# Floor-mounted motorised U-arm X-ray positioner

**Who and why**
- Regional hospital groups, buying by public tender for general radiography rooms.
- One radiographer must image standing, seated and lying patients on one machine.

**What it must do**
- Bring a level beam from 500 mm or lower to 1,450 mm or higher, at 75 mm/s or more.
- Turn the beam from level to 15° past vertical, and 20° the other way, at 8°/s or more.
- Set the source-to-image distance (SID) anywhere from 1.1 to 1.6 m.
- Tilt the detector 40° each way. Let the tube turn aside 75° each way and stay where it is left.
- Keep tube and detector aligned without the operator's help.
- Release the grid without tools, and refuse it when turned over. Let a technician exchange the panel without opening the housing.

**Limits**
- Parks in a 2.4 m wide bay and works under a 3.1 m ceiling.
- Concrete floor, M12 anchors; nothing fixed to wall or ceiling.
- Below 450 kg.
- Carries 3 kg on the collimator and 10 kg leaning on the detector; takes a 250 N outward pull on the operator's handle.
- 230 V single phase, 2.5 kW at most.
- 10 to 35 °C, wiped with disinfectant daily.

**Safety**
- IEC 60601-1; finger gaps of 25 mm (ISO 13854).
- No single failure may drop anything. Patients can be freed after a power cut.

**Must fit**
- Panel cassette 460 × 460 × 15 mm (ISO 4090).
- Tube of 18 kg, port with four M6 on a 92 mm circle; collimator of 8.5 kg.
- Two 75 kV cables, 16 mm thick, delivered with their plugs on.

**Volume and cost**
- 200 a year.
- Factory cost below €28,000 without the imaging parts; tooling below €120,000.

**The maker**
- A medical equipment firm with machining, sheet metal, welding, coating and assembly. It buys castings, forgings, mouldings, formed plastics, extrusions, gears, springs, circuit boards and standard drives.

## Design

**1. What the machine has to hold**

I estimate 240 kg on the lift, to be weighed later; with the 13 kg of payloads that is 2.5 kN. The X-ray axis lies 720 mm in front of the column. With all the moving weight placed there, the core sees 2.5 kN × 1.04 m = 2.6 kN m, and the handle's pull adds about 0.5 kN m. These are upper bounds.

**2. One arm for tube and detector**

Two separate stands would need electronic alignment. One rigid U-arm keeps both ends in line even when the column leans. The detector stays at the arch's end, 1,284 mm from the hub, and only the tube slides. Sliding the detector would mean moving the whole arch. The beam ends 746 mm beyond the hub, so the parked machine is 2.09 m long.

**3. Lifting without a counterweight**

- A counterweight would add some 240 kg and break the 450 kg limit. A 32 × 10 ball screw does the work instead, hung from its top bearings.
- The ceiling allows a one-piece column, 2,205 mm high. A telescopic one would only add joints.
- The gearbox gives 6 N m: 6 × 0.9 × 2π / 0.010 = 3.4 kN, against 2.5 kN.
- The load drives the screw back with 2.5 kN × 0.010 / 2π × 0.9 = 3.6 N m. The motor's brake holds 6.5 N m and a second brake on the screw's top 16 N m, so either one holds alone, and the upper one still does if the coupling fails. A safety nut runs under the ball nut.
- The core is a 200 × 160 × 5 steel box. At its weakest section, by the holes 345 to 350 mm up, it sees less than 25 MPa.
- Four size-30 blocks stand 256 mm apart in height. The bound is 2.5 kN × 0.92 m / 0.256 m = 9 kN on two blocks, each rated 38.7 kN.

**4. Turning an arm that does not balance**

With the slide run up to its inner buffer, the level arm is about 650 N m heavy on the detector's side, an estimate. Full balance would take about 100 kg at the beam's end, again past the mass limit. So the drive carries the imbalance, and a 6.9 kg weight inside the beam trims 20 N m.

- Payloads raise the need to about 790 N m. A 44 N m gearbox on a 60:1 worm gives 44 × 60 × 0.35 = 924 N m, at a cautious efficiency.
- The ratio of 1,500:1 gives 12°/s at 3,000 rpm; I rate it at 10°/s.
- A straight motor under the worm would reach about 465 mm below the hub, 114 mm above the floor at the lowest. A right-angle gearbox lays it level, and the cover ends 249 mm up.
- A crossed roller bearing carries the arm: 2.5 kN + 2 × 1.7 kN m / 0.1475 m = 26 kN, against 76.8 kN static.

**5. Setting the source distance**

The tube runs on two size-20 rails inside the beam's cover and leaves through a slot in its underside, which faces away from dust. The head pulls one rail with 630 N × 0.51 m / 0.084 m = 3.8 kN, shared by two blocks of 17.8 kN each.

With the arm upright, the head hangs on a 16 × 5 screw. It needs 630 × 0.005 / (2π × 0.9) = 0.56 N m; the gearmotor gives 1.35. A belt joins the two, so a second brake sits on the screw itself. A safety nut runs behind the ball nut.

**6. Tilting the panel, turning the tube**

- Tilt: a self-contained worm gearmotor and a 22 to 54 spur pair give 28 × 54 / 22 × 0.9 = 62 N m. Ten kilograms on the detector's edge ask for 29.
- Swivel: a motor would add cost to a movement that is used now and then. The axis passes through the head's centre of mass, 52 mm from the focal spot, so the head, without accessories, stays put when freed. A 40 N m friction brake, closed without power, holds it.

**7. Getting at grid and panel**

The grid slides in its own grooves against a magnetic catch. A rib on one face meets the slot plate if the grid is turned over. The panel sits on a tray with a quarter-turn latch. The tray opens 392 mm, which brings the rear panel screws 15 mm past the housing's edge.

**8. Covers within the tooling budget**

Injection tools for a 1.3 m arch would use up the tooling money. Large shells are vacuum-formed ABS or PC-ABS, with at least 3° of draft. Only small or detailed covers are moulded. Column front and beam covers are extrusions, so length costs no tool. The acrylic light diffuser grows about 0.1 mm/K more than its cover, so it ends 5 mm below the cap.

**9. Cables that arrive with their plugs on**

The hose plates and the connector plate are open to an edge, and hose and elbows open too, so the cables are laid in sideways. Three leads pass the hub as a coil, which bends without twisting as the arm turns. The detector's lead lies in the tilt shaft's bore.

**10. Stopping, and letting a patient go**

Each stop button acts on two relays and two contactors in series. A 53 Wh battery feeds both supply rails; at their full 720 W that lasts about four minutes. With no power at all, a hexagon under the column's cap winds the lift against its closed brakes, with less than 30 N m.

**Making**

- Column, arm and detector frame: sawn box, flat bar and laser-cut plate, welded. Rail pads are faced after welding, since welding moves them.
- Yoke: sand-cast ductile iron, milled on its seats; a pattern is cheap at 200 a year.
- Brackets, cheeks and slide parts: milled aluminium. Hubs and shafts: turned.
- Worm: induction-hardened steel. Its bronze wheel is bought, hobbed to match.
- Sheet covers: laser-cut aluminium with rolled corners, powder-coated for wiping.

**Assembly and service**

1. Weld the column, face its pads, fit rails, carriage and lift screw.
2. Fit the electrics, then the column's covers.
3. Add yoke, bearing, wheel and worm drive.
4. Bolt on the arm with its tilt drive, then build the slide.
5. Hang the head, lay in the hose, close the back cover's halves round it.
6. Build the detector on its shaft on the bench and slide it into the arm.

The front cover parts at 1,400 mm: the upper half comes off with the carriage down, the lower with it up. One nipple outside the column greases the lift's blocks and nut.

**Check against the brief**

- Beam height: met, 425 to 1,640 mm. Lift speed: met, 86 mm/s.
- Rotation: met, −30° to +120° at 10°/s. The upright arm needs the hub about 1.47 m up to leave a foot 120 mm, and about 1.52 m on the way there, as the detector's lower edge swings past the floor.
- SID: met, 1.05 to 1.75 m. Tilt: met, ±45°. Swivel: met, ±90°.
- Alignment: met by layout; the arm's own sag is to be tested.
- Grid: met. Panel exchange: to be tested; the screws come free, but the panel must then be lifted 3 mm over the tray's front.
- Bay: met, 2.09 m. Ceiling: met, 2.73 m at −30° with the lift up.
- Floor: met with six M12 anchors, about 2.2 kN on the most loaded one; the slab is to be checked on site.
- Mass: 360 to 400 kg by estimate; to be weighed.
- Payloads: met by the drives; the arch and the detector's frame are to be tested under load.
- Handle: the plate behind it sees 250 N × 298 mm / 672 mm³ = 111 MPa; the joints are to be tested. A sideways pull of about 135 N slips the swivel brake; the brief sets no sideways force, so the buyer must say whether that is enough.
- Supply: met; 1,740 W of output draws about 1,950 W.
- Finger gaps: met. The slot admits a finger, and an SID of 1.0 to 1.8 m would bring the slide within 6 mm of its buffer at the short end and of a narrow tower at the long one. So drive and limit switches stop it 50 mm earlier at both ends. That leaves 6 + 50 = 56 mm at the short end and, as the other buffer would dip 14 mm into the slide's notch, 50 − 14 = 36 mm at the long one. With 26 mm between arm and drive cover, only 22 to 24 mm would be left over the screws' heads. The hub holds them 30 mm apart, which leaves 30 − 2 × 2.2 = 25.6 mm where two heads meet.
- Dropped loads: met for the lift's brakes, coupling and ball nut. Met for the slide: its two brakes could not hold it if the ball nut failed, so a safety nut runs free behind that, as on the lift, and the slide plate's window is 16 mm longer for it. Missed for the arm: whether the worm alone holds it if its coupling fails is to be tested, but vibration can make a worm creep, so its free end must get a brake of its own, for at least 790 / 60 = 13 N m. The drive cover leaves it 74 mm across and the lift's 16 N m brake takes 128, so cover and hub must grow further; how far has to be worked out. Open for tilt and swivel, which each rely on a single gear or brake: how far the detector, or a head with accessories, swings if that fails has to be worked out. Power cut: to be tested.
- Bought parts: met. The cassette of 460 × 15 mm has 476 mm between the guides and 16 mm over the tray where it passes the slot plate, the cradle takes the tube's four M6 on 92 mm, and the 16 mm cables pass slots of 20 mm.
- IEC 60601-1 as a whole: not shown; the risk analysis has to be worked out, and earthing, insulation and leakage current tested.
- Heat and disinfectant on the plastics: to be tested.
- Cost and tooling: not costed. Formed shells, welded frames and the hand-turned swivel serve them.

The model that follows doesn't yet have the worm's brake. That brake guards a person, so it holds up the model's release.

design.py (build123d, millimetres) builds the pieces and their assembly, and ends with product, the parts list, where each made piece names the folder of its shop programs. Its other words: bodies: what moves as one, the first standing still; joins: how the copies of a body hold; joints: a tree, each at 0 in the pose drawn; stops: copies that meet at the end of a range; couples: gears, screws, belts and cables; followers: pushed along until they touch; cables: drawn only; order: each copy with the way it comes from, and how far; show: about six seconds of the product at work; stands: false if it is held, hung or bolted down; mounted: what a wall, door or bench holds; yearly: how many are made in a year; spec: the ratings, loads, sizes and flows of such a product; drives: what moves each axis; tools: tool points with their payload; unit: two parts of one bought reducer or screw; tolerances: datums, sizes and fits that matter, by piece. Part 1 of 7:

FILE: design.py
"""Floor-mounted U-arm positioner for digital radiography: lift, arm rotation, SID slide, detector tilt and tube swivel."""
import math
from functools import cache

from build123d import *


# ---------------------------------------------------------------- axes
HUB_HEIGHT = 1629
HUB_LOWEST, LIFT_TRAVEL = 579, 1215
ARM_ANGLE = 3.5
ARM_RANGE = (-30, 120)
REACH = 1284  # hub to the detector's pivot, along the arm
DROP = 154  # the X-ray axis lies this far under the beam's middle
ARM_STAND = 25  # the hub holds the arm off its drive's cover, to leave a finger 25 over the screws' heads (IEC 60601-1)
STANDOUT = 720 - ARM_STAND  # the X-ray axis lies 720 in front of the column
BALANCE = 52  # the swivel's axis passes through the head's centre of mass, this far from the focal spot toward the collimator
SID, SID_RANGE = 1050, (1050, 1750)  # at both ends the slide stops short of its buffer, to leave a finger 25 (ISO 13854)
FOCUS_X = SID - REACH
TILT_RANGE, SWIVEL_RANGE = 45, 90

# Stock sheet and plate
SKIN, GAUGE, WEB, THIN_PLATE, PLATE, ROOT_PLATE, THICK_PLATE = 1.52, 1.9, 3.04, 4.76, 6.35, 9.53, 15.88
WALL, DRAFT, SEAM = 3, 3, 0.3  # plastic covers; each half stops short of a seam
PIN_DRAFT = 0.6  # bosses, ribs and core pins

# ---------------------------------------------------------------- column: x across, y toward the wall from the front face, z up
COLUMN_HALF, COLUMN_HEIGHT, COLUMN_CORNER = 165, 2205, 35
COVER_TOP = COLUMN_HEIGHT - THIN_PLATE
COVER_SEAM = 1400  # the front cover and its light part here: the upper half comes off with the carriage down, the lower with it up
SLOT_Y, SLOT_Z, SLOT_SLANT = (145, 200), (375, 2110), 25
LIGHT_X, LIGHT_Y = 97, 45  # the light strip wraps the right front corner from here to there
LIGHT_PLAY = 5  # room under the cap for the acrylic diffusers to grow when warm
TAPE_X, TAPE_Z = 126, ((60, COVER_SEAM - 15), (COVER_SEAM + 15, COVER_TOP - 10))
BAY_BACK, BAY_TOP = 545, 550
TRIM_HALF, TRIM_Y, TRIM_CORNER, TRIM_POST, TRIM_COLLAR, TRIM_WALL = 228, (-62, BAY_BACK + 62), 85, 20, 58, 3.4
TRIM_HEIGHT = THICK_PLATE + TRIM_POST + TRIM_WALL
BASE_HALF, BASE_Y = 210, (-42, 586)
ANCHORS = [(x, y) for x in (-187, 187) for y in (40, 280, 500)]  # holes for M12 floor anchors
CORE_HALF, CORE_Y, CORE_WALL, CORE_CORNER, CORE_TOP = 100, (240, 400), 5, 8, 2040
HEAD_PLATE, HOUSING_SEAT, SEAT_STEP = 19.05, 16, 190  # the head plate as cut, as faced after welding, and the y at which that face ends
HEAD_PLATE_TOP, SCREW_SEAT = CORE_TOP + HEAD_PLATE, CORE_TOP + HOUSING_SEAT
HOUSING_DOWELS = [(-48, 0), (48, 0)]  # reamed through plate and housing, with the carriage run to the top
CRANK_HEX, CRANK_HOLE = 17, 30  # a socket reaches the lift screw's end through the column's cap
LIFT_SENSOR = (80, 175)  # looks down on the carriage plate's edge
PAD_WIDTH, PAD_THICK, PAD_Z = 40, 12, (270, 2010)
PAD_FACE = CORE_Y[0] - PAD_THICK
LIFT_RAIL_X, LIFT_RAIL_Z = 66, (405, 2005)
LIFT_RAIL_HOLES = [LIFT_RAIL_Z[0] + 40 + 80 * k for k in range(20)]
LIFT_SCREW_Y = 110
LIFT_BRACKET_Z, FOOT_SEAT, FOOT_GROOVE = (270, 370), 27, (55, 4.5, 2.15)  # DIN 472 groove: diameter, land, width
COUPLING_WINDOW = ((-20, 20), (21, 69), 8.5)  # in the bracket's side: y, z, corner
LIFT_BRACKET_HOLES = [(x, z) for x in (-LIFT_RAIL_X, LIFT_RAIL_X) for z in (290, 350)]
PAD_HOLES = LIFT_RAIL_HOLES + [z for x, z in LIFT_BRACKET_HOLES if x > 0]
HOUSING_HEIGHT = 59
LIFT_SWITCH_X, LIFT_SWITCH_Z, LIFT_SWITCH_GAP = 24, (415, 1994), 2  # they trip 4 past the travel, and 5 before the buffers
BUFFER_Y = 178
PORTS = [(-120, 7.5), (70, 7.5), (-157.5, 125), (157.5, 125)]  # screw ports of the front cover
CAP_POSTS = [(-70, 360), (70, 360)]
REAR_SCREWS = [(x, z) for x in (-70, 70) for z in (620, 1300, 1980)]
TRIM_SCREWS = [(x, y) for y in (160, BAY_BACK - 160) for x in (-198, 198)]
GEAR_Y, GEAR_HALF = CORE_Y[1] + 10, 128  # the plate that carries the electrics
GEAR_SCREWS = [(x, z) for x in (-80, 80) for z in (84, 345)]
BAY_SCREWS_TOP, BAY_SCREWS_LOW = [(-105, 532), (105, 532)], [(-105, 110), (105, 110)]
LID_SCREWS = [(-90, 480), (90, 480)]
SOCKET_FOOT = [(-100, 518), (100, 518)]
SOCKET_Z, MAINS_X, HV_X = 100, -62, 55
SIGNALS = [(-22, SOCKET_Z), (6, SOCKET_Z), (12, 70)]  # Ethernet, control lines, ion chamber: x, z
FUSES = [(-42, 72), (-16, 72)]  # x, z
UNITS = {"Drive supply": (-58, 210, 140, 203, 41), "Logic supply": (51, 215, 62, 190, 31), "Servo drive": (-84, 440, 76, 110, 34), "Contactor-1": (-14, 402, 45, 45, 62),
         "Contactor-2": (-14, 476, 45, 45, 62), "Brake resistor": (107, 170, 40, 70, 25), "Arm breaker": (107, 275, 36, 80, 68)}  # x, z, width, height, depth
BACKUP, BACKUP_SCREWS = ((252, 388), (40, 150)), [(262, 95), (378, 95)]  # on the core's left side: y, z
SAFETY_BOARD, SAFETY_BOARD_AT = (100, 130), (70, 440)
SAFETY_BOARD_HOLES = [(x, y) for x in (-45, 45) for y in (-60, 60)]
SAFETY_PLUGS = {"supply": (-32, -57), "light": (-12, -57), "brake": (6, -57), "low switch": (19, -57), "high switch": (32, -57), "cabinet": (27, -44),
                "stop": (32, 57), "contactors": (29, 44), "head": (5, 57), "drive": (-4, 44), "arm": (-27, 57)}  # on the board
LEAD_HOLE_Z, BRAKE_LEAD_Y, LIGHT_LEAD = 345, 320, (145, 45)
EARTH_STUDS = [(-20, 84), (-34, LEAD_HOLE_Z), (110, 104), (-60, 525)]  # on the gear plate: x, z
BAY_EARTH, REAR_EARTH, SOCKET_EARTH, LID_EARTH, BASE_EARTH = (470, 120), (330, 600), (-88, 50), (-146, 490), (40, 470)
LOOP_Y, LOOP_RADIUS, LOOP_CABLES, CLAMP_HIGH = 385, 90, ((-138, 9), (-120, 11)), 45  # the two cables to the carriage: x, diameter
CLAMP_SINK = 5  # the screws' heads are sunk, so that the slot strips pass as the rear cover slides off
HARNESS_BOX, HARNESS_BOX_SCREWS = ((-CORE_HALF - 28, -CORE_HALF), (270, 336), (320, 380)), [(278, 350), (328, 350)]  # x, y, z; on the core's left side: y, z
HV_D = 16  # a 75 kV cable
RISE_X, HOSE_CABLES = 122, ((-9, 0, HV_D), (9, 0, HV_D), (0, 15, 8), (0, -15, 8))  # in the main hose: across, over, diameter
LOOP_CLAMP_SCREWS, HOSE_CLAMP_SCREWS = [(369, 1148), (369, 1172)], [(273, 1295), (327, 1295)]  # on the core's sides: y, z
HOSE_D, HOSE_PORT, STOP_BUTTON = 54, (300, 1450), (300, 1750)  # on the column's right side: y, z
ELBOW_SCREWS, ELBOW_STAND, ELBOW_REACH, ELBOW_BEND = [(0, -41), (0, 41)], 85, 70, 55
ELBOW_FLANGE, ELBOW_SEAT, CABLE_SLOT = (36, 50, 30), 60, 20  # half its width and length, corner; the hole for its collar; the slot by which cables are laid into a hole
HOSE_PLATE_HALF, HOSE_POST, HOSE_POSTS = 67, 58, [(u, v) for u in (-42, 42) for v in (-56, 56)]  # about the column's port
STRIP_LIP = 13
STRIP_RETURN = 12  # the slot strips' inward leg stays clear of the carriage's connector
STRIP_Z = {"Slot strip": SLOT_Z, "Lower slot strip": (SLOT_Z[0], HOSE_PORT[1] - HOSE_PLATE_HALF - 1), "Upper slot strip": (HOSE_PORT[1] + HOSE_PLATE_HALF + 1, SLOT_Z[1])}
BOARD, BOARD_POST = 1.6, 10 - GAUGE

# Profile rails: rail width, height, hole pitch, screw, counterbore depth; block top, width, length, hole pitch along and across, thread depth
RAIL_30 = dict(w=28, h=26, pitch=80, m=8, sink=12, top=45, wide=60, long=97.4, along=40, across=40, deep=10)
RAIL_20 = dict(w=20, h=17.5, pitch=60, m=5, sink=8.5, top=30, wide=44, long=77.5, along=36, across=32, deep=6)
# Ball nuts to DIN 69051: screw, body, length, flange, its thickness and flats, hole circle, screws
NUT_32 = dict(d=32, body=50, long=90, flange=80, thick=12, flat=62, circle=65, m=8)
SAFETY_NUT = {**NUT_32, "long": 50, "thick": 10}  # runs free in the thread under the lift's ball nut, and takes the load if that loses its balls
NUT_16 = dict(d=16, body=28, long=50, flange=48, thick=10, flat=40, circle=38, m=5)
SLIDE_SAFETY_NUT = {**NUT_16, "long": 25, "wide": 38}  # the same for the slide, with two more flats to pass between the slide blocks
NUT_ANGLES = (45, 135, 225, 315)
TAPER_25 = (25, 52, 16.25, 15, 13)  # 30205: bore, outside, width, cone, cup
BALL_40 = (40, 68, 15)  # 6008
SERVO_FLANGE, SERVO_PILOT, SERVO_CIRCLE, SERVO_SHAFT = 60, 50, 70, (14, 40)
COUPLING, WORM_COUPLING = (40, 55), (45, 55)
RIVET_NUT = (6.1, 9)  # M4 with a reduced head: hole, length as set
PIN_OVER, PIN_PRESS = 0.01, 0.03  # a hardened pin is this much over its size, and its hole is reamed this much under it
K5, BOND, FILM = 0.004, 0.5, 0.1  # on the radius of a ball bearing's journal; an elastic bond line; an adhesive film

# ---------------------------------------------------------------- carriage, arm, head and detector: x along the arm, y up, z toward the viewer
CARRIAGE_BACK = RAIL_30["top"] - PAD_FACE
CARRIAGE_FACE = CARRIAGE_BACK + THICK_PLATE
CARRIAGE_Y, BLOCK_Y = (-160, 196), (-110, 146)
LIFT_NUT_HEIGHT, LIFT_NUT_HOLES = 60, [(x, y) for x in (-62, 62) for y in (13, 47)]
YOKE_X, YOKE_Y, YOKE_Z, YOKE_ARM = 185, (-56, 88), (6, 32), 30
YOKE_SCREWS = [(x, y) for x in (-YOKE_X, YOKE_X) for y in (-36, 16, 68)]
YOKE_OUTLINE = [(-213, -131, 14), (60, -131, 72), (120, -60, 38), (204, -60, 12), (204, 92, 12), (90, 92, 38), (47, 128, 62), (-84, 128, 12), (-96, 104, 12), (-213, 104, 14)]
CONNECTOR_SCREWS, LOOP_Z = [(-127, 0), (-127, 20)], 2 * LOOP_RADIUS - LOOP_Y
GREASE_X, GREASE_HIGH, GREASE_SCREWS = (128, 196), 20, (154, 172)  # the grease distributor on the right ear
RING = dict(bore=90, outside=210, wide=25, track=147.5, inner=113, outer=187)  # crossed roller bearing
RING_Z = YOKE_Z[1] - 2
RING_FACE = RING_Z + RING["wide"]
CABLE_GROOVE = (135, 22, 16)  # angle, width, depth
HUB_LEAD, HUB_LEAD_PITCH, HUB_COIL = 6, 6.5, (27, 21, 26)  # the three leads through the hub; their coil's radius at its foot and above, and that of the bend into it
HOB_MODULE, WORM_D, WHEEL_TEETH, WORM_BACKLASH, WORM_THREAD = 4, 40, 60, 0.2, 72
WORM_ANGLE = math.degrees(math.asin(HOB_MODULE / WORM_D))
WORM_MODULE = HOB_MODULE / math.cos(math.radians(WORM_ANGLE))  # along the worm
WORM_LEAD = math.pi * WORM_MODULE
WORM_X, WORM_Z = -(WORM_D + WORM_MODULE * WHEEL_TEETH) / 2, 75
WHEEL_Z, WHEEL_WEB = (WORM_Z - 15, WORM_Z + 15), RING_FACE + 14
WHEEL_OUTSIDE, WHEEL_BORE, WHEEL_PILOT, WHEEL_CIRCLE, WHEEL_FLANGE = 253, 202, 156, 179, 10  # the bronze ring
WORM_SEAT, WORM_HOUSING_HALF, LANTERN, WORM_SHIM = 74, 100, 75, 1
LANTERN_FOOT, LANTERN_SCREWS = (46, 10), [(x, y) for x in (-39, 39) for y in (-18, 18)]  # half its width, thickness
WORM_BODY, WORM_FOOT, WORM_WINDOW = 33, 20, (-30, 26, 27)  # the window: from, to, depth past the worm
WORM_HOUSING_HOLES = [(-188, y) for y in (-78, -26, 26, 78)]
WORM_DOWELS = [(-188, y) for y in (-52, 52)]  # reamed through both once the backlash is set
STOP_D, STOP_ANGLES = 16, (42, 228)
DRIVE_COVER_Z = (4, 115)
DRIVE_COVER_OUTLINE = [(-225, -330, 55), (124, -330, 40), (124, -68, 30), (212, -68, 22), (212, 100, 22), (96, 100, 30), (50, 139, 70), (-225, 139, 42)]
DRIVE_POSTS, DRIVE_POST_LOW = [(170, 18), (-72, 114), (170, -40)], (-190, -250)
BACK_PLATE_SCREWS, GUARD_SCREWS, GUARD_LEAD = [(-192, -121), (-114, -121)], [(-100, 73), (-70, 97)], (-200, 114)

ARM_Z = (120, 250)
ARM_MID = sum(ARM_Z) / 2
ARCH_WIDTH, ARCH_TOP, LEG_LEAN, BEAM_HALF, BEAM_END = 128, 392, 7, 80, 746
FRONT_EDGE, REAR_EDGE = 28, 20
FRAME_INSET, FRAME_Z = 22, (127, 239)
BOX_HALF, BOX_Z, BOX_WALL, BOX_CORNER, BOX_X, BOX_MITRE = 70, (125, 185), 6, 8, (-392, 674), 22
SLIDE_PAD, SLIDE_PAD_HALF = 4, 11  # welded on for the rails: thickness as faced, half the width
RAIL_FACE = BOX_Z[1] + SLIDE_PAD
FOOT_TOP = BOX_HALF + THIN_PLATE
HUB_D, HUB_PILOT = 135, 70
SHELL_POSTS = [(-1240, 200), (-1140, 328), (-850, 328), (-560, 335), (-400, 130), (-340, 330), (-228, 225)]
SHELL_SCREWS, REAR_SEAM = [(-1000, 328), (-200, 140)], -250  # with the arm level, all beyond the seam comes off clear of the drive cover
BLISTER, BLISTER_HIGH, PIVOT_SOCKET = (28, 322), 25, 282  # over the detector's lead, behind the leg: half its width, reach from the pivot
PIVOT_SOCKET_SCREWS, PIVOT_SOCKET_HIGH, PIVOT_SOCKET_HOLE = [(x, PIVOT_SOCKET) for x in (-11, 11)], 17, 12
BEAM_EARTH = (-285, -35)
COVER_SCREWS = [(x, y) for x in (240, 600) for y in (-45, 45)]
JUNCTION_AT, JUNCTION_SIZE, HAND_HOLE = (-330, 190), (70, 50, 36), 110  # in the arch's root, with its sockets facing the hand hole
JUNCTION_SCREWS = [(JUNCTION_AT[0] + x, JUNCTION_AT[1]) for x in (-28, 28)]
WEIGHT_X, WEIGHT_SCREWS = (160, 440), [(200, 12), (400, 12)]
SLIDE_RAIL_Y, SLIDE_RAIL_X = 42, (-352, 672)
SLIDE_RAIL_HOLES = [-300 + 60 * k for k in range(17)]
SLIDE_SCREW_Z, BELT_CENTRES, PULLEY_TEETH, BELT_PITCH = RAIL_FACE + 21, 55, 20, 5
SLIDE_MOTOR_Z = SLIDE_SCREW_Z - BELT_CENTRES
SLIDE_TAIL_X, TAIL_HEIGHT, TAIL_SCREW_Y = (-374, -356), 50, 38
SLIDE_BRAKE = dict(d=56, long=32, circle=48, m=3, bore=8, hub=10, key=(2, 5))
SLIDE_BUFFER, BUFFER_NOTCH, SID_SENSOR_Y = (15, 20, 4, 10), (16, 17), 51  # diameter, height, stud, its length; in the slide plate: half the width, depth
TAIL_BUFFER_Y = 18  # beyond the reach of a finger in the slot
DRIVE_PLATE_THICK, DRIVE_PLATE_TOWER, MOTOR_SEAT = 22, 19.5, 14
DRIVE_PLATE_FACE = BOX_X[1] + DRIVE_PLATE_THICK
END_LUG, END_LUG_HOLES = (16, 40, 25), (-12, 12)
END_LUG_PLACES = [(side * (BOX_HALF - BOX_WALL - END_LUG[0] / 2), sum(BOX_Z) / 2) for side in (-1, 1)]
DRIVE_PLATE_SCREWS = [(y, z + step) for y, z in END_LUG_PLACES for step in END_LUG_HOLES]
SLIDE_MOTOR_FLANGE, SLIDE_MOTOR_SCREWS = (29, 21, 8), [(y, z) for y in (-23, 23) for z in (-10, 10)]  # beside the pulley, so that the belt can be tensioned
END_CAP_POSTS = [(-40, 170), (40, 170)]
PULLEY_X = DRIVE_PLATE_FACE + 14
SLIDE_SWITCH = [(-271, -25), (609, -25)]  # a block trips each about 2 past the travel, before the buffer
PULLEY_FLAT = 4.5
CARRIAGE_OFFSET, SLIDE_BLOCK_X, SLIDE_HALF = 53, 60.5, 99  # the blocks' middle lies beside the focal spot
SLIDE_Z = (RAIL_FACE + RAIL_20["top"], RAIL_FACE + RAIL_20["top"] + 20)
BEAM_SLOT = (SLIDE_Z[0] - 4.5, SLIDE_Z[1] + 4.5)
NUT_BLOCK_X, NUT_BLOCK_SCREWS = (-10, 20), [(x, y) for x in (-3, 13) for y in (-39, 39)]

TILT_MODULE, TILT_TEETH, PINION_TEETH, TILT_BACKLASH = 2, 54, 22, 0.12
TILT_CENTRES = TILT_MODULE * (TILT_TEETH + PINION_TEETH) / 2
CHEEK_HALF = ARCH_WIDTH / 2 - FRAME_INSET - WEB - 1
CHEEK_PILOT, CHEEK_SPIGOT = 73, 2.5  # the pilots in both arch plates are bored in line after welding
REAR_CHEEK_Z, FRONT_CHEEK_Z, GEARMOTOR_Z = (FRAME_Z[0] + WEB, 157), (217, FRAME_Z[1] - WEB), (142, 194)
TILT_SEATS, TILT_WHEEL_Z = (150, 221), (196, 215)
REAR_CHEEK_SCREWS, FRONT_CHEEK_SCREWS = [(x, y) for x in (-27, 27) for y in (33, 130)], [(x, y) for x in (-24, 24) for y in (48, 100)]
GEARMOTOR_SCREWS = [(x, TILT_CENTRES + y) for x in (-24, 24) for y in (-24, 24)]
STOP_PIN, TILT_STOP_RADIUS, TILT_STOP_ANGLE, TILT_NOSE = 8, 44, 117, (8, 50)  # the nose: half its width, reach
FLANGE_D, FLANGE_CIRCLE, FLANGE_THICK, FLANGE_PILOT, FLANGE_FLAT = 70, 57, 14, 34, 29.5
BOSS_D, BOSS_BORE, BOSS_Z = 86, 50, FRAME_Z[1] + 3

DETECTOR_HALF, DETECTOR_NEAR, DETECTOR_X, DETECTOR_EDGE = 300, 332, (-46, 36), 26  # the near edge is open for the tray
DETECTOR_MID = sum(DETECTOR_X) / 2
CHIN_REST = (55, 110, 12)  # in the top edge: half the length at its floor and at its rim, depth
FIELD, FACE_PANEL, FACE_THICK = 432, 456, 3
ROOT_Z = -272
SPINE_WIDTH, SPINE_WALL = 40, 2
SPINE_Y, SPINE_X, SPINE_END = 85, (DETECTOR_X[0] + WALL, DETECTOR_X[0] + WALL + 25), 276
PAN_FACE = SPINE_X[1] + WEB
PAN_SCREWS = [(y, z) for y in (-SPINE_Y, SPINE_Y) for z in (-235, 0, 235)]
SPINE_SCREWS = [(y, z) for y in (-SPINE_Y, SPINE_Y) for z in (-190, 190)]
GUIDE_Y, GUIDE_Z, GROOVE = (238, 264), (-262, DETECTOR_NEAR - 20), 8
GUIDE_MID = sum(GUIDE_Z) / 2
GUIDE_SCREWS = [(y, GUIDE_MID + z) for y in (-255, 255) for z in (-245, 0, 245)]
TRAY_X, CHAMBER_X, GRID_X = PAN_FACE + 3, 12, 23
END_PLATE_FACE = GUIDE_Z[1] + SKIN
END_SCREWS = [(DETECTOR_MID, y) for y in (-257, 257)]
TRAY_FRONT_X, TRAY_FRONT_Y, HANDLE_SPAN, TRAY_KNOB_Y = (-35, -7), (-247, 178), 128, -116
TRAY_MID = sum(TRAY_FRONT_X) / 2 - 3
TRAY_REAR, TRAY_STOP = -238, (-3, 135)  # the stop screws: x, and z from the guide's middle
LATCH_STEM, LATCH_PIN, LATCH_SPRING, LATCH_WASHER = 6, (3, 20), 0.8, 1
SENSOR_AT, SENSOR_LEAD_Y, DOCK_SCREWS = (-263, 232), -268, [(y, -251) for y in (-22, 22)]  # y, z
RECEIVER_AT, SENSOR_HOLE = (-266, 170), 4.5
CATCH_X, CATCH_Y, GRID_END, GRID_RIB_Y, GRID_LIP = (19, 31), (44, 76), -235, (226, 232), 120
CATCH_SCREWS = [(sum(CATCH_X) / 2, y) for y in (50, 70)]
PANEL, PANEL_SCREWS = (460, 15), [(y, z) for y in (-215, 215) for z in (-45, 215)]  # ISO 4090 cassette size

HEAD_HALF, HEAD_DEPTH, HEAD_HEIGHT, HEAD_CORNER, CAP_TOP = 100, 165, 208, 26, 258
CRADLE_PORT, CRADLE_BACK, CRADLE_HALF = -80, SKIN - HEAD_DEPTH + 35, 80
CRADLE_THICK, CRADLE_BEND = ROOT_PLATE, 12  # the plate on which the whole head hangs, and its inside radius
SUPPORT_D, SUPPORT_BORE, SUPPORT_CIRCLE = 100, 46, 78
SUPPORT_END = STANDOUT + CRADLE_BACK - FLANGE_THICK - 6
DETENT_Z = SUPPORT_END - 45
SWIVEL_STOP_RADIUS, SWIVEL_STOP_DEPTH, FINGER_DEPTH = 42, 22, 16
SWIVEL_PILOT, SWIVEL_STUB, DETENT_LAND, DETENT_DIMPLE, DETENT_BALL = 20, 12, 19.5, 9, 10
SWIVEL_BRAKE = dict(d=116, long=54, circle=102, m=6, bore=20, hub=22, key=(6, 12.8))
LIFT_BRAKE = dict(d=128, long=57.4, circle=112, m=6, bore=20, hub=22, key=(6, 12.8))
HEAD_WEIGHT, HEAD_WEIGHT_SCREWS = ((44, 84), (-38, 74), 30), [(60, -20), (60, 56)]  # x, y, thickness
TUBE_D, TUBE_PORT_CIRCLE, HORN_Y, HORN_Z, HORN_BORE = 150, 92, 135, -106, (44, 30)
COLLIMATOR_X, COLLIMATOR_HALF, COLLIMATOR_SPOUT = -266, (108, 112), (-196, -50)
COLLIMATOR_SCREWS = [(y, z) for y in (-50, 50) for z in (-92, 92)]
HEAD_POSTS = [(x, y) for x in (-60, -18) for y in (-68, 68)]
HEAD_PORT, HEAD_STOP_BUTTON = (33, -52), (92, 110)  # in the back: x, y; in the right side: y, z
HOSE_SEAT, HEAD_EARTH = SKIN - HEAD_DEPTH, (50, 45)  # the outer face of the plate that carries the hose, and its earth stud
HEAD_BACK_SCREWS = [(-58, -90), (-16, -90), (-39, 68), (56, 68)]
CAP_SCREWS = (-40, 40)
MOUNT_FLOOR, HANDLE_WALL, NECK_SCREW_Z = 8, 2, 32
STUB_HALF, STUB_WALL, STUB_CORNER, STUB_FOOT = (50, 40), 6, 12, HEAD_DEPTH + 20
MOUNT_HALF, MOUNT_DEPTH, MOUNT_SCREWS, NECK_SCREWS = (58, 52), 50, [(x, y) for x in (-36, 36) for y in (-26, 26)], (-30, 30)
CONSOLE_X, CONSOLE_HALF, CONSOLE_Z, CONSOLE_CORNER = (-280, 98), 133, (215, 252, 270), 48
SCREEN, SCREEN_X = (266, 160), -60
CONSOLE_EDGE, HANDLE_RIBS = 13, (-264, -232)
HANDLE_D, HANDLE_X, HANDLE_Y, HANDLE_BEND, HANDLE_END = 25, -348, 116.5, 50, -225
KNOB_X, KNOB_Y, KNOB_D, LAMP_KEY_Y = -238, 47, 38, -16
TOP_KEYS, LOW_KEYS, KEY_PITCH, KEY_Y = (3, -98), (7, -88), 26, 108  # count, middle
HANDLE_PLATE_Z = (CONSOLE_Z[1] - HANDLE_D / 2 - PLATE, CONSOLE_Z[1] - HANDLE_D / 2)
CONSOLE_SCREWS = [(sum(HANDLE_RIBS) / 2, -HANDLE_Y), (sum(HANDLE_RIBS) / 2, HANDLE_Y), (-200, 116), (-200, -116), (50, 110), (50, -110)]
KEY_BOARD, KEY_BOARD_Z = (60, 150), 247
KEY_PLUGS = {"screen": (7, 70), "upper keys": (-8, 70), "lower keys": (0, -70), "lamp key": (0, LAMP_KEY_Y)}
KEY_BOARD_HOLES = [(x, y) for x in (-25, 25) for y in (-70, 70)]

# ---------------------------------------------------------------- frames of the links
FRONT = Rot(90, 0, 0)
CARRIAGE = Pos(0, 0, HUB_HEIGHT) * FRONT
HUB = CARRIAGE * Rot(0, 0, ARM_ANGLE)
ARM = HUB * Pos(0, 0, ARM_STAND)
SLIDE = ARM * Pos(FOCUS_X, 0, 0)
BLOCKS = SLIDE * Pos(CARRIAGE_OFFSET, 0, 0)
SWIVEL = SLIDE * Pos(-BALANCE, -DROP, 0)
HEAD = SWIVEL * Pos(BALANCE, 0, STANDOUT)
PIVOT = ARM * Pos(-REACH, -DROP, 0)
LEG = PIVOT * Rot(0, 0, -LEG_LEAN)
DETECTOR = PIVOT * Pos(0, 0, STANDOUT)
LIFT_AXIS = Pos(0, LIFT_SCREW_Y, 0)
WORM_AXIS = CARRIAGE * Pos(WORM_X, 0, WORM_Z) * Rot(-90, 0, 0)  # its z points up
ALONG_X = Rot(0, 90, 0)
SLIDE_AXIS = ARM * Pos(0, 0, SLIDE_SCREW_Z) * ALONG_X  # its z runs along the beam
MOTOR_AXIS = ARM * Pos(0, 0, SLIDE_MOTOR_Z) * ALONG_X
FLIP = Rot(180, 0, 0)

# ---------------------------------------------------------------- features
X, Y, Z = Vector(1, 0, 0), Vector(0, 1, 0), Vector(0, 0, 1)
CUT = Mode.SUBTRACT
LOW, HIGH = (Align.CENTER, Align.CENTER, Align.MIN), (Align.CENTER, Align.CENTER, Align.MAX)
PITCH = {3: 0.5, 4: 0.7, 5: 0.8, 6: 1, 8: 1.25, 10: 1.5, 12: 1.75, 16: 2}
TAP_DRILL = {3: 2.5, 4: 3.3, 5: 4.2, 6: 5, 8: 6.8, 10: 8.5, 12: 10.2, 16: 14}
CLEAR = {3: 3.4, 4: 4.5, 5: 5.5, 6: 6.6, 8: 9, 10: 11, 12: 13.5}


def span(half):
    return (-half, half)


def span_of(middle, half):
    return (middle - half, middle + half)


def circle_of(d, angles, z=0, centre=(0, 0)):
    """Points on a hole circle; a count gives even steps from 0."""
    angles = [360 * k / angles for k in range(angles)] if isinstance(angles, int) else angles
    return [(centre[0] + d / 2 * math.cos(math.radians(a)), centre[1] + d / 2 * math.sin(math.radians(a)), z) for a in angles]


def on_z(points, z):
    return [(p[0], p[1], z) for p in points]


def on_y(points, y):
    return [(p[0], y, p[1]) for p in points]


def on_x(points, x):
    return [(x, p[0], p[1]) for p in points]


def facing(points, out):
    return [Location(Plane(origin=p, z_dir=out)) for p in points]


def on_wall(x, y, z, side):
    """A seat at height z on the drafted wall of a shell, whose rim lies at y and looks along side."""
    return Plane((x, y - side * z * math.tan(math.radians(DRAFT)), z), x_dir=X, z_dir=(Y * side).rotate(Axis.X, side * DRAFT))


def lead_holes(*seats):
    """Under a sensor, through a shell."""
    for seat in seats:
        drill([seat.origin], seat.z_dir, SENSOR_HOLE, WALL)


def block(x, y, z, mode=Mode.ADD):
    with Locations((sum(x) / 2, sum(y) / 2, sum(z) / 2)):
        Box(abs(x[1] - x[0]), abs(y[1] - y[0]), abs(z[1] - z[0]), mode=mode)


def boss(points, out, d, height):
    with Locations(*facing(points, out)):
        Cylinder(d / 2, height, align=LOW)


def drill(points, out, d, depth):
    """Holes from points on the face that looks along out."""
    with Locations(*facing(points, out)):
        Cylinder(d / 2, depth, align=HIGH, mode=CUT)


def peg(points, out, d, height, mode=Mode.ADD):
    """A drafted boss or core pin that is d across at its tip, which lies at the points and looks along out."""
    with Locations(*facing(points, out)):
        Cone(d / 2 + height * math.tan(math.radians(PIN_DRAFT)), d / 2, height, align=HIGH, mode=mode)


def tap(points, out, m, depth):
    """Blind tapped holes; the tap drill goes two pitches deeper."""
    drill(points, out, m, depth)
    drill(points, out, TAP_DRILL[m], depth + 2 * PITCH[m])


def lead_in(points, out, d, size=0.5):
    with Locations(*facing(points, out)):
        Cone(d / 2, d / 2 + size, size, align=HIGH, mode=CUT)


def countersink(points, out, m, depth):
    """For ISO 10642 heads."""
    drill(points, out, CLEAR[m], depth)
    lead_in(points, out, CLEAR[m], (2.24 * m - CLEAR[m]) / 2)


def rivet_holes(points, out, depth):
    drill(points, out, RIVET_NUT[0], depth)
    lead_in(points, out, RIVET_NUT[0], 0.45)


def outline(corners):
    """A face through corners (x, y) or (x, y, radius)."""
    spots, turns = [Vector(c[0], c[1]) for c in corners], []
    for k, (c, p) in enumerate(zip(corners, spots)):
        a, b, r = (spots[k - 1] - p).normalized(), (spots[(k + 1) % len(spots)] - p).normalized(), c[2] if len(c) > 2 else 0
        half = math.radians(a.get_angle(b)) / 2
        turns.append((p + a * (r / math.tan(half)), p + (a + b).normalized() * (r / math.sin(half) - r), p + b * (r / math.tan(half))) if r > 0 else (p, None, p))
    edges = []
    for (start, middle, end), following in zip(turns, turns[1:] + turns[:1]):
        edges += [Edge.make_three_point_arc(start, middle, end)] if middle is not None else []
        edges += [Edge.make_line(end, following[0])] if (end - following[0]).length > 1e-5 else []
    face = Face(Wire(edges))
    return face if face.normal_at().Z > 0 else -face


def inset(corners, by, closed=True):
    """The corners moved to the left of their way: inward, if they run anticlockwise."""
    spots, moved = [Vector(c[0], c[1]) for c in corners], []
    for k, (c, p) in enumerate(zip(corners, spots)):
        a, b = (p - spots[k - 1]).normalized(), (spots[(k + 1) % len(spots)] - p).normalized()
        a, b = (b, b) if k == 0 and not closed else (a, a) if k == len(spots) - 1 and not closed else (a, b)
        q = p + Z.cross(a + b) * (by / (1 + a.dot(b)))
        moved.append((q.X, q.Y, max(c[2] - math.copysign(1, a.cross(b).Z) * by, 0) if len(c) > 2 and c[2] else 0))
    return moved


def rectangle(x, y, r=0):
    return [(x[0], y[0], r), (x[1], y[0], r), (x[1], y[1], r), (x[0], y[1], r)]


def band(path, thick):
    """The section of a bent sheet that lies to the left of its path."""
    return list(path) + inset(path, thick, closed=False)[::-1]


def prism(corners, along, plane=Plane.XY, mode=Mode.ADD):
    extrude(plane.offset(along[0]) * outline(corners), amount=along[1] - along[0], dir=plane.z_dir, mode=mode)


def chamfered(profile):
    """A turned profile (r, z) or (r, z, chamfer) as plain corners."""
    spots, corners = [Vector(c[0], c[1]) for c in profile], []
    for k, (c, p) in enumerate(zip(profile, spots)):
        near = [p + (q - p).normalized() * c[2] for q in (spots[k - 1], spots[(k + 1) % len(spots)])] if len(c) > 2 else [p]
        corners += [(q.X, q.Y) for q in near]
    return corners


def turn(profile, mode=Mode.ADD):
    revolve(Plane.XZ * outline(chamfered(profile)), Axis.Z, mode=mode)


def ring(bore, outside, z, chamfer_size=0):
    return [(r, h, chamfer_size) if chamfer_size and r else (r, h) for r, h in ((bore / 2, z[0]), (outside / 2, z[0]), (outside / 2, z[1]), (bore / 2, z[1]))]


def dome(corners, height, edge, wall=0, under=0, draft=DRAFT):
    """A drafted body with a rounded top edge. With wall: the room inside it, which starts under the rim."""
    slope = math.tan(math.radians(draft))
    with BuildPart() as body:
        extrude(Pos(0, 0, -under) * outline(inset(corners, wall * math.hypot(1, slope) - under * slope)), amount=height - wall + under, dir=Z, taper=draft)
        fillet(body.faces().sort_by(Axis.Z)[-1].edges(), edge - wall)
    return body.part


def gear_section(module, teeth, backlash, pressure=20):
    """Involute teeth, 2.25 modules deep, with a tooth on +x."""
    pitch = module * teeth / 2
    base, root, tip = pitch * math.cos(math.radians(pressure)), pitch - 1.25 * module, pitch + module
    involute = lambda r: math.tan(math.acos(min(base / r, 1))) - math.acos(min(base / r, 1))
    half = lambda r: (math.pi * module / 2 - backlash) / (2 * pitch) + involute(pitch) - involute(r)
    spot = lambda r, a: Vector(r * math.cos(a), r * math.sin(a))
    low, step, edges = max(root, base), 2 * math.pi / teeth, []
    radii = [low + (tip - low) * k / 4 for k in range(5)]
    for a in (k * step for k in range(teeth)):
        for side in (-1, 1):
            edges.append(Edge.make_spline([spot(r, a + side * half(r)) for r in radii]))
            edges += [Edge.make_line(spot(root, a + side * half(low)), spot(low, a + side * half(low)))] if low > root else []
        edges.append(Edge.make_three_point_arc(spot(tip, a - half(tip)), spot(tip, a), spot(tip, a + half(tip))))
        edges.append(Edge.make_three_point_arc(spot(root, a + half(low)), spot(root, a + step / 2), spot(root, a + step - half(low))))
    return Wire(edges)


def hose_port(centre, z):
    """The seat of an elbow, open toward +x: the cables are laid in from the side, with their plugs on."""
    drill([(*centre, z[1])], Z, ELBOW_SEAT, z[1] - z[0])
    block((centre[0], centre[0] + 100), span_of(centre[1], CABLE_SLOT / 2), z, CUT)
    drill([(centre[0] + u, centre[1] + v, z[1]) for u, v in ELBOW_SCREWS], Z, CLEAR[4], z[1] - z[0])


def keyway(shaft, width, depth, z):
    """A key's seat in the +x side of a shaft, DIN 6885 A."""
    prism(rectangle(span(width / 2), z, width / 2), (shaft / 2 - depth, shaft), Plane.YZ, CUT)


# ================================================================ column
def make_base_plate():
    with BuildPart() as plate:
        prism(rectangle(span(BASE_HALF), BASE_Y, 65), (0, THICK_PLATE))
        prism(inset(rectangle(span(CORE_HALF), CORE_Y, 35), 20), (0, THICK_PLATE), mode=CUT)  # open under the core
        drill(on_z(ANCHORS, THICK_PLATE), Z, 14, THICK_PLATE)
        drill(on_z(PORTS, THICK_PLATE), Z, 4, THICK_PLATE)  # dowels for the front cover
        drill(on_z(SOCKET_FOOT + [BASE_EARTH], THICK_PLATE), Z, 5, THICK_PLATE)
        drill(on_z(TRIM_SCREWS, THICK_PLATE), Z, 4, THICK_PLATE)
    return plate.part


def make_column_core():
    section = rectangle(span(CORE_HALF), CORE_Y, CORE_CORNER)
    with BuildPart() as core:
        prism(section, (THICK_PLATE, CORE_TOP))
        prism(inset(section, CORE_WALL), (THICK_PLATE, CORE_TOP), mode=CUT)
        drill([(LIFT_SWITCH_X, CORE_Y[0], z) for z in LIFT_SWITCH_Z], -Y, 12, CORE_WALL)  # M12 x 1
        drill([(x, CORE_Y[0], z) for x in span(LIFT_RAIL_X) for z in PAD_HOLES], -Y, 11, CORE_WALL)  # drill and tap run out behind the pads
        drill(on_x(LOOP_CLAMP_SCREWS + HARNESS_BOX_SCREWS + BACKUP_SCREWS, -CORE_HALF), -X, 5, CORE_WALL)
        drill(on_x(HOSE_CLAMP_SCREWS + [(HOSE_PORT[0] + u, HOSE_PORT[1] + v) for u, v in HOSE_POSTS], CORE_HALF), X, 5, CORE_WALL)
        drill(on_y(REAR_SCREWS + GEAR_SCREWS, CORE_Y[1]), Y, 5, CORE_WALL)
        drill([(0, CORE_Y[1], LEAD_HOLE_Z)], Y, 24, CORE_WALL)  # the switches' and the brake's leads leave for the bay
    return core.part


def make_rail_pad():
    with BuildPart() as pad:
        block(span(PAD_WIDTH / 2), (0, PAD_THICK), PAD_Z)
        drill([(0, 0, z) for z in PAD_HOLES], -Y, RAIL_30["m"], PAD_THICK)
    return pad.part


def make_head_plate():
    """The lift screw hangs from its seat, which is faced and drilled from the rail pads after welding; the slot lets the screw in from the front."""
    with BuildPart() as plate:
        prism([(-110, 58, 20), (-20, 58, 4), (-20, LIFT_SCREW_Y + 20, 20), (20, LIFT_SCREW_Y + 20, 20), (20, 58, 4), (110, 58, 20), (110, CORE_Y[1] - 1, 6), (-110, CORE_Y[1] - 1, 6)], (0, HEAD_PLATE))
        block(span(120), (0, SEAT_STEP), (HOUSING_SEAT, HEAD_PLATE), CUT)
        drill(circle_of(80, NUT_ANGLES, HOUSING_SEAT, (0, LIFT_SCREW_Y)), Z, CLEAR[8], HOUSING_SEAT)
        drill([(x, LIFT_SCREW_Y + y, HOUSING_SEAT) for x, y in HOUSING_DOWELS], Z, 6, HOUSING_SEAT)
        drill([(0, BUFFER_Y, HOUSING_SEAT)], Z, 8, HOUSING_SEAT)
        drill(on_z([LIFT_SENSOR], HOUSING_SEAT), Z, 12, HOUSING_SEAT)  # M12 x 1
        tap(on_z(CAP_POSTS, HEAD_PLATE), Z, 5, 12)
        drill([(0, BRAKE_LEAD_Y, HEAD_PLATE)], Z, 40, HEAD_PLATE)  # for the leads of brake and sensor
    return plate.part


SCREW_HOUSING = [(26, 0, 0.5), (LIFT_BRAKE["d"] / 2, 0, 1), (LIFT_BRAKE["d"] / 2, HOUSING_HEIGHT, 1), (34, HOUSING_HEIGHT, 0.5), (34, 45), (26, 45, 0.5),  # room for the lock nut's socket
                 (26, 47 - TAPER_25[2]), (23, 47 - TAPER_25[2]), (23, TAPER_25[2]), (26, TAPER_25[2])]
BRAKE_ANGLES = (90, 210, 330)


def make_screw_housing():
    with BuildPart() as housing:
        turn(SCREW_HOUSING)
        tap(circle_of(80, NUT_ANGLES), -Z, 8, 16)
        drill(on_z(HOUSING_DOWELS, 0), -Z, 6, 15)
        tap(circle_of(LIFT_BRAKE["circle"], BRAKE_ANGLES, HOUSING_HEIGHT), Z, LIFT_BRAKE["m"], 15)
    return housing.part


def bracket_outline(half, ears, back):
    """A lug round the lift screw, with ears that lie against the face at back."""
    return [(-half, -44, 14), (half, -44, 14), (half, back - 20, 9), (ears, back - 20, 3), (ears, back), (-ears, back), (-ears, back - 20, 3), (-half, back - 20, 9)]


def foot_bracket():
    height, back = LIFT_BRACKET_Z[1] - LIFT_BRACKET_Z[0], PAD_FACE - LIFT_SCREW_Y
    with BuildPart() as bracket:
        prism(bracket_outline(42, 75, back), (0, height))
        drill([(0, 0, height)], Z, 45, height)
        drill([(0, 0, 0)], -Z, SERVO_PILOT, 5)
        drill([(0, 0, height)], Z, 52, FOOT_SEAT)  # the floating bearing slides in it
        lead_in([(0, 0, height)], Z, 52)
        lead_in([(0, 0, 0)], -Z, SERVO_PILOT)
        tap(circle_of(SERVO_CIRCLE, NUT_ANGLES), -Z, 5, 12)
        tap([(0, BUFFER_Y - LIFT_SCREW_Y, height)], Z, 8, 14)
        drill([(x, back, z - LIFT_BRACKET_Z[0]) for x, z in LIFT_BRACKET_HOLES], Y, CLEAR[8], 20)
    return bracket.part


def make_lift_motor_bracket():
    groove, land, width = FOOT_GROOVE
    with BuildPart() as bracket:
        add(foot_bracket())
        drill([(0, 0, LIFT_BRACKET_Z[1] - LIFT_BRACKET_Z[0] - land)], Z, groove, width)
        prism(rectangle(*COUPLING_WINDOW), (0, 50), Plane.YZ, CUT)  # a straight key reaches both clamp screws of the coupling
    return bracket.part


def make_lift_nut_bracket():
    back = -CARRIAGE_FACE - LIFT_SCREW_Y
    with BuildPart() as bracket:
        prism(bracket_outline(42, 72, back), (0, LIFT_NUT_HEIGHT))
        drill([(0, 0, 0)], -Z, NUT_32["body"] + 0.5, LIFT_NUT_HEIGHT)
        lead_in([(0, 0, 0)], -Z, NUT_32["body"] + 0.5)
        tap(circle_of(NUT_32["circle"], NUT_ANGLES), -Z, 8, 16)
        drill(on_y(LIFT_NUT_HOLES, back), Y, CLEAR[10], 20)
    return bracket.part


def front_profile(z):
    """An extrusion with four screw ports and a channel for the light."""
    edge, side = SLOT_Y[0] - 1, COLUMN_HALF
    prism(band([(-side, edge), (-side, 0, COLUMN_CORNER), (LIGHT_X, 0)], WALL), z)
    block((side - WALL, side), (LIGHT_Y, edge), z)
    prism(band([(LIGHT_X - 6, 1), (LIGHT_X - 6, LIGHT_Y + 6, 2), (side - 1, LIGHT_Y + 6)], WALL), z)
    boss(on_z(PORTS, z[0]), Z, 11, z[1] - z[0])
    drill(on_z(PORTS, z[1]), Z, TAP_DRILL[5], z[1] - z[0])


def make_front_cover():
    """Stands on the base plate's dowels, and carries those of the upper half."""
    with BuildPart() as cover:
        front_profile((THICK_PLATE, COVER_SEAM))
        drill(on_z(PORTS, THICK_PLATE), -Z, CLEAR[4], 20)  # opened for the dowels, in a jig that holds the profile to its shape
        drill(on_y([LIGHT_LEAD], LIGHT_Y + 6), -Y, 9.5, WALL)  # the light's lead
    return cover.part


def make_upper_front_cover():
    with BuildPart() as cover:
        front_profile((COVER_SEAM, COVER_TOP))
        drill(on_z(PORTS, COVER_TOP), Z, 5, 15)
    return cover.part


def light_diffuser(z):
    """Its two tongues slide down behind the channel's lips; it comes off with its half of the cover."""
    a, b, side, step = LIGHT_X + 0.3, LIGHT_Y - 0.3, COLUMN_HALF, WALL + 0.3
    with BuildPart() as diffuser:
        prism([(a, 0), (side, 0, COLUMN_CORNER), (side, b), (side - step, b), (side - step, b + 6), (side - step - 2.5, b + 6), (side - step - 2.5, b - 2.5), (side - 2.5, b - 2.5),
               (side - 2.5, 2.5, COLUMN_CORNER - 2.5), (a + 2.5, 2.5), (a + 2.5, step + 2.5), (a - 6, step + 2.5), (a - 6, step), (a, step)], z)
    return diffuser.part


def make_light_diffuser():
    return light_diffuser((THICK_PLATE, COVER_SEAM))


def make_upper_light_diffuser():
    return light_diffuser((COVER_SEAM, COVER_TOP - LIGHT_PLAY))


def cover_path(back):
    return [(COLUMN_HALF, SLOT_Y[0]), (COLUMN_HALF, back, COLUMN_CORNER), (-COLUMN_HALF, back, COLUMN_CORNER), (-COLUMN_HALF, SLOT_Y[0])]


def side_slots():
    prism([(SLOT_Y[0], SLOT_Z[0]), (SLOT_Y[1], SLOT_Z[0] + SLOT_SLANT, 10), (SLOT_Y[1], SLOT_Z[1] - SLOT_SLANT, 10), (SLOT_Y[0], SLOT_Z[1])], span(COLUMN_HALF + 1), Plane.YZ, CUT)


REAR_COVER_PATH, BAY_COVER_PATH = cover_path(CORE_Y[1] + SKIN), cover_path(BAY_BACK)


def make_rear_cover():
    with BuildPart() as cover:
        prism(band(REAR_COVER_PATH, SKIN), (BAY_TOP + 1, COVER_TOP))
        side_slots()
        drill(on_y(REAR_SCREWS, CORE_Y[1] + SKIN), Y, 6.6, SKIN)
        wide, long, corner = (v + 1 for v in ELBOW_FLANGE)  # the notch is open toward the front, so that the cover slides off past the hose
        prism(rectangle((0, HOSE_PORT[0] + wide), span_of(HOSE_PORT[1], long), corner), (COLUMN_HALF - 5, COLUMN_HALF + 1), Plane.YZ, CUT)
        drill(on_x([STOP_BUTTON], COLUMN_HALF), X, 22.3, SKIN)  # IEC 60947-5-1 panel hole
        drill(on_x([REAR_EARTH], -COLUMN_HALF), -X, 5, SKIN)
    return cover.part


def make_column_hose_plate():
    """Stands on posts from the core, just inside the rear cover, and carries the elbow; x runs toward the wall."""
    with BuildPart() as plate:
        prism(rectangle((SLOT_Y[1] - STRIP_LIP + 2 - HOSE_PORT[0], 53), span(HOSE_PLATE_HALF), 4), (-THIN_PLATE, 0))
        hose_port((0, 0), (-THIN_PLATE, 0))
        countersink(on_z(HOSE_POSTS, 0), Z, 5, THIN_PLATE)
    return plate.part


def make_bay_cover():
    with BuildPart() as cover:
        prism(band(BAY_COVER_PATH, SKIN), (THICK_PLATE, BAY_TOP))
        side_slots()
        block(span(90), (BAY_BACK - 5, BAY_BACK + 1), (0, SOCKET_Z + 30), CUT)
        drill(on_y(BAY_SCREWS_TOP + BAY_SCREWS_LOW, BAY_BACK), Y, 5.5, SKIN)
        drill(on_x([BAY_EARTH], -COLUMN_HALF), -X, 5, SKIN)
        with BuildSketch(Plane.XZ.offset(-BAY_BACK)):  # vents
            with Locations((0, 210), (0, 450)):
                with GridLocations(76, 14, 3, 6):
                    SlotOverall(64, 5)
        extrude(amount=SKIN, mode=CUT)
    return cover.part


def make_bay_lid():
    front = CORE_Y[1] + SKIN + 0.5
    with BuildPart() as lid:
        prism([(-COLUMN_HALF, front - 16), (COLUMN_HALF, front - 16), (COLUMN_HALF, BAY_BACK, COLUMN_CORNER), (-COLUMN_HALF, BAY_BACK, COLUMN_CORNER)], (0, WEB))
        prism(rectangle(span(COLUMN_HALF + 0.5), (0, front), COLUMN_CORNER + 0.5), (0, WEB), mode=CUT)
        drill(on_z(LID_SCREWS, WEB), Z, 5.5, WEB)
        drill(on_z([LID_EARTH], WEB), Z, 5, WEB)
    return lid.part


def make_column_cap():
    with BuildPart() as cap:
        prism(rectangle(span(COLUMN_HALF), (0, CORE_Y[1] + SKIN), COLUMN_CORNER), (0, THIN_PLATE))
        countersink(on_z(PORTS + CAP_POSTS, THIN_PLATE), Z, 5, THIN_PLATE)
        drill([(0, LIFT_SCREW_Y, THIN_PLATE)], Z, CRANK_HOLE, THIN_PLATE)
    return cap.part


def slot_strip(z):
    """A black lip that narrows the slot and hides the rails. On the right it stops above and below the hose's plate."""
    with BuildPart() as strip:
        prism([(0, -STRIP_LIP), (STRIP_RETURN, -STRIP_LIP), (STRIP_RETURN, 2 - STRIP_LIP), (2, 2 - STRIP_LIP), (2, 16), (0, 16)], span((z[1] - z[0]) / 2))
    return strip.part

def make_slot_strip():
    return slot_strip(STRIP_Z["Slot strip"])


def make_lower_slot_strip():
    return slot_strip(STRIP_Z["Lower slot strip"])


def make_upper_slot_strip():
    return slot_strip(STRIP_Z["Upper slot strip"])


def trim_body(wall=0, under=0):
    """The skirt, and the collar that rises to the column's covers."""
    collar = rectangle(span(COLUMN_HALF + 11), (-11, BAY_BACK + 11), COLUMN_CORNER + 11)
    slope = math.tan(math.radians(20))
    with BuildPart() as body:
        add(dome(rectangle(span(TRIM_HALF), TRIM_Y, TRIM_CORNER), TRIM_HEIGHT, 12, wall, under, draft=5))
        extrude(Pos(0, 0, TRIM_HEIGHT - wall) * outline(inset(collar, wall * (math.hypot(1, slope) - slope))), amount=TRIM_COLLAR - TRIM_HEIGHT + wall + under, dir=Z, taper=20)
        land = body.faces().filter_by(Axis.Z).sort_by(Axis.Z)[1]
        fillet(land.inner_wires()[0].edges(), 10 + wall)
    return body.part


def make_base_trim():
    """One of two like halves, which slide off the anchors."""
    with BuildPart() as trim:
        add(trim_body())
        add(trim_body(TRIM_WALL, 1), mode=CUT)
        block(span(300), (BAY_BACK / 2 - SEAM, 700), span(100), CUT)
        drill(on_z(TRIM_SCREWS[:2], TRIM_HEIGHT), Z, 5.5, TRIM_WALL)
    return trim.part


GEAR_PLATE_PATH = [(BAY_BACK - SKIN, BAY_TOP - 32), (BAY_BACK - SKIN, BAY_TOP, 2 + GAUGE), (GEAR_Y, BAY_TOP, 2 + GAUGE), (GEAR_Y, 70)]
GEAR_FACE = GEAR_Y + GAUGE
UNIT_SCREWS = [(x, z + side * (height / 2 + 7)) for x, z, _, height, _ in UNITS.values() for side in (-1, 1)]
SAFETY_BOARD_POSTS = [(SAFETY_BOARD_AT[0] + x, SAFETY_BOARD_AT[1] + y) for x, y in SAFETY_BOARD_HOLES]


def make_gear_plate():
    with BuildPart() as plate:
        prism(band(GEAR_PLATE_PATH, GAUGE), span(GEAR_HALF), Plane.YZ)
        drill(on_y(GEAR_SCREWS, GEAR_FACE), Y, CLEAR[5], GAUGE)
        rivet_holes(on_y(UNIT_SCREWS, GEAR_FACE), Y, GAUGE)
        drill(on_y(SAFETY_BOARD_POSTS, GEAR_FACE), Y, 4.2, GAUGE)
        drill(on_y(EARTH_STUDS, GEAR_FACE), Y, 5, GAUGE)
        drill([(0, GEAR_FACE, LEAD_HOLE_Z)], Y, 24, GAUGE)
        rivet_holes(on_y(BAY_SCREWS_TOP, BAY_BACK - SKIN), Y, GAUGE)
        rivet_holes(on_z(LID_SCREWS, BAY_TOP), Z, GAUGE)
    return plate.part


SOCKET_FACE = BAY_BACK - SKIN
SOCKET_PLATE_PATH = [(SOCKET_FACE - 42, THICK_PLATE), (SOCKET_FACE, THICK_PLATE, 2 + GAUGE), (SOCKET_FACE, SOCKET_Z + 48)]


def make_socket_plate():
    with BuildPart() as plate:
        prism(band(SOCKET_PLATE_PATH, GAUGE), span(118), Plane.YZ)
        drill(on_z(SOCKET_FOOT, THICK_PLATE + GAUGE), Z, CLEAR[5], GAUGE)
        rivet_holes(on_y(BAY_SCREWS_LOW, SOCKET_FACE), Y, GAUGE)
        drill(on_y(FUSES, SOCKET_FACE), Y, 12.4, GAUGE)
        drill([(MAINS_X, SOCKET_FACE, SOCKET_Z)], Y, 25.4, GAUGE)
        drill(on_y(SIGNALS, SOCKET_FACE), Y, 16.4, GAUGE)
        drill(on_y([SOCKET_EARTH], SOCKET_FACE), Y, 5, GAUGE)
        drill([(HV_X, SOCKET_FACE, SOCKET_Z)], Y, 50.4, GAUGE)
        block(span_of(HV_X, CABLE_SLOT / 2), (SOCKET_FACE - GAUGE, SOCKET_FACE), (SOCKET_Z, 2 * SOCKET_Z), CUT)  # the cables are laid in from above; the bay cover closes the slot
    return plate.part


def make_safety_board():
    with BuildPart() as board:
        Box(*SAFETY_BOARD, BOARD, align=LOW)
        drill(on_z(SAFETY_BOARD_HOLES, BOARD), Z, 3.2, BOARD)
    return board.part


# ================================================================ carriage and rotation drive
BLOCK_PLACES = [(x, y) for x in span(LIFT_RAIL_X) for y in BLOCK_Y]
LIFT_BLOCK_SCREWS = [(x + u, y + v) for x, y in BLOCK_PLACES for u in span(RAIL_30["across"] / 2) for v in span(RAIL_30["along"] / 2)]
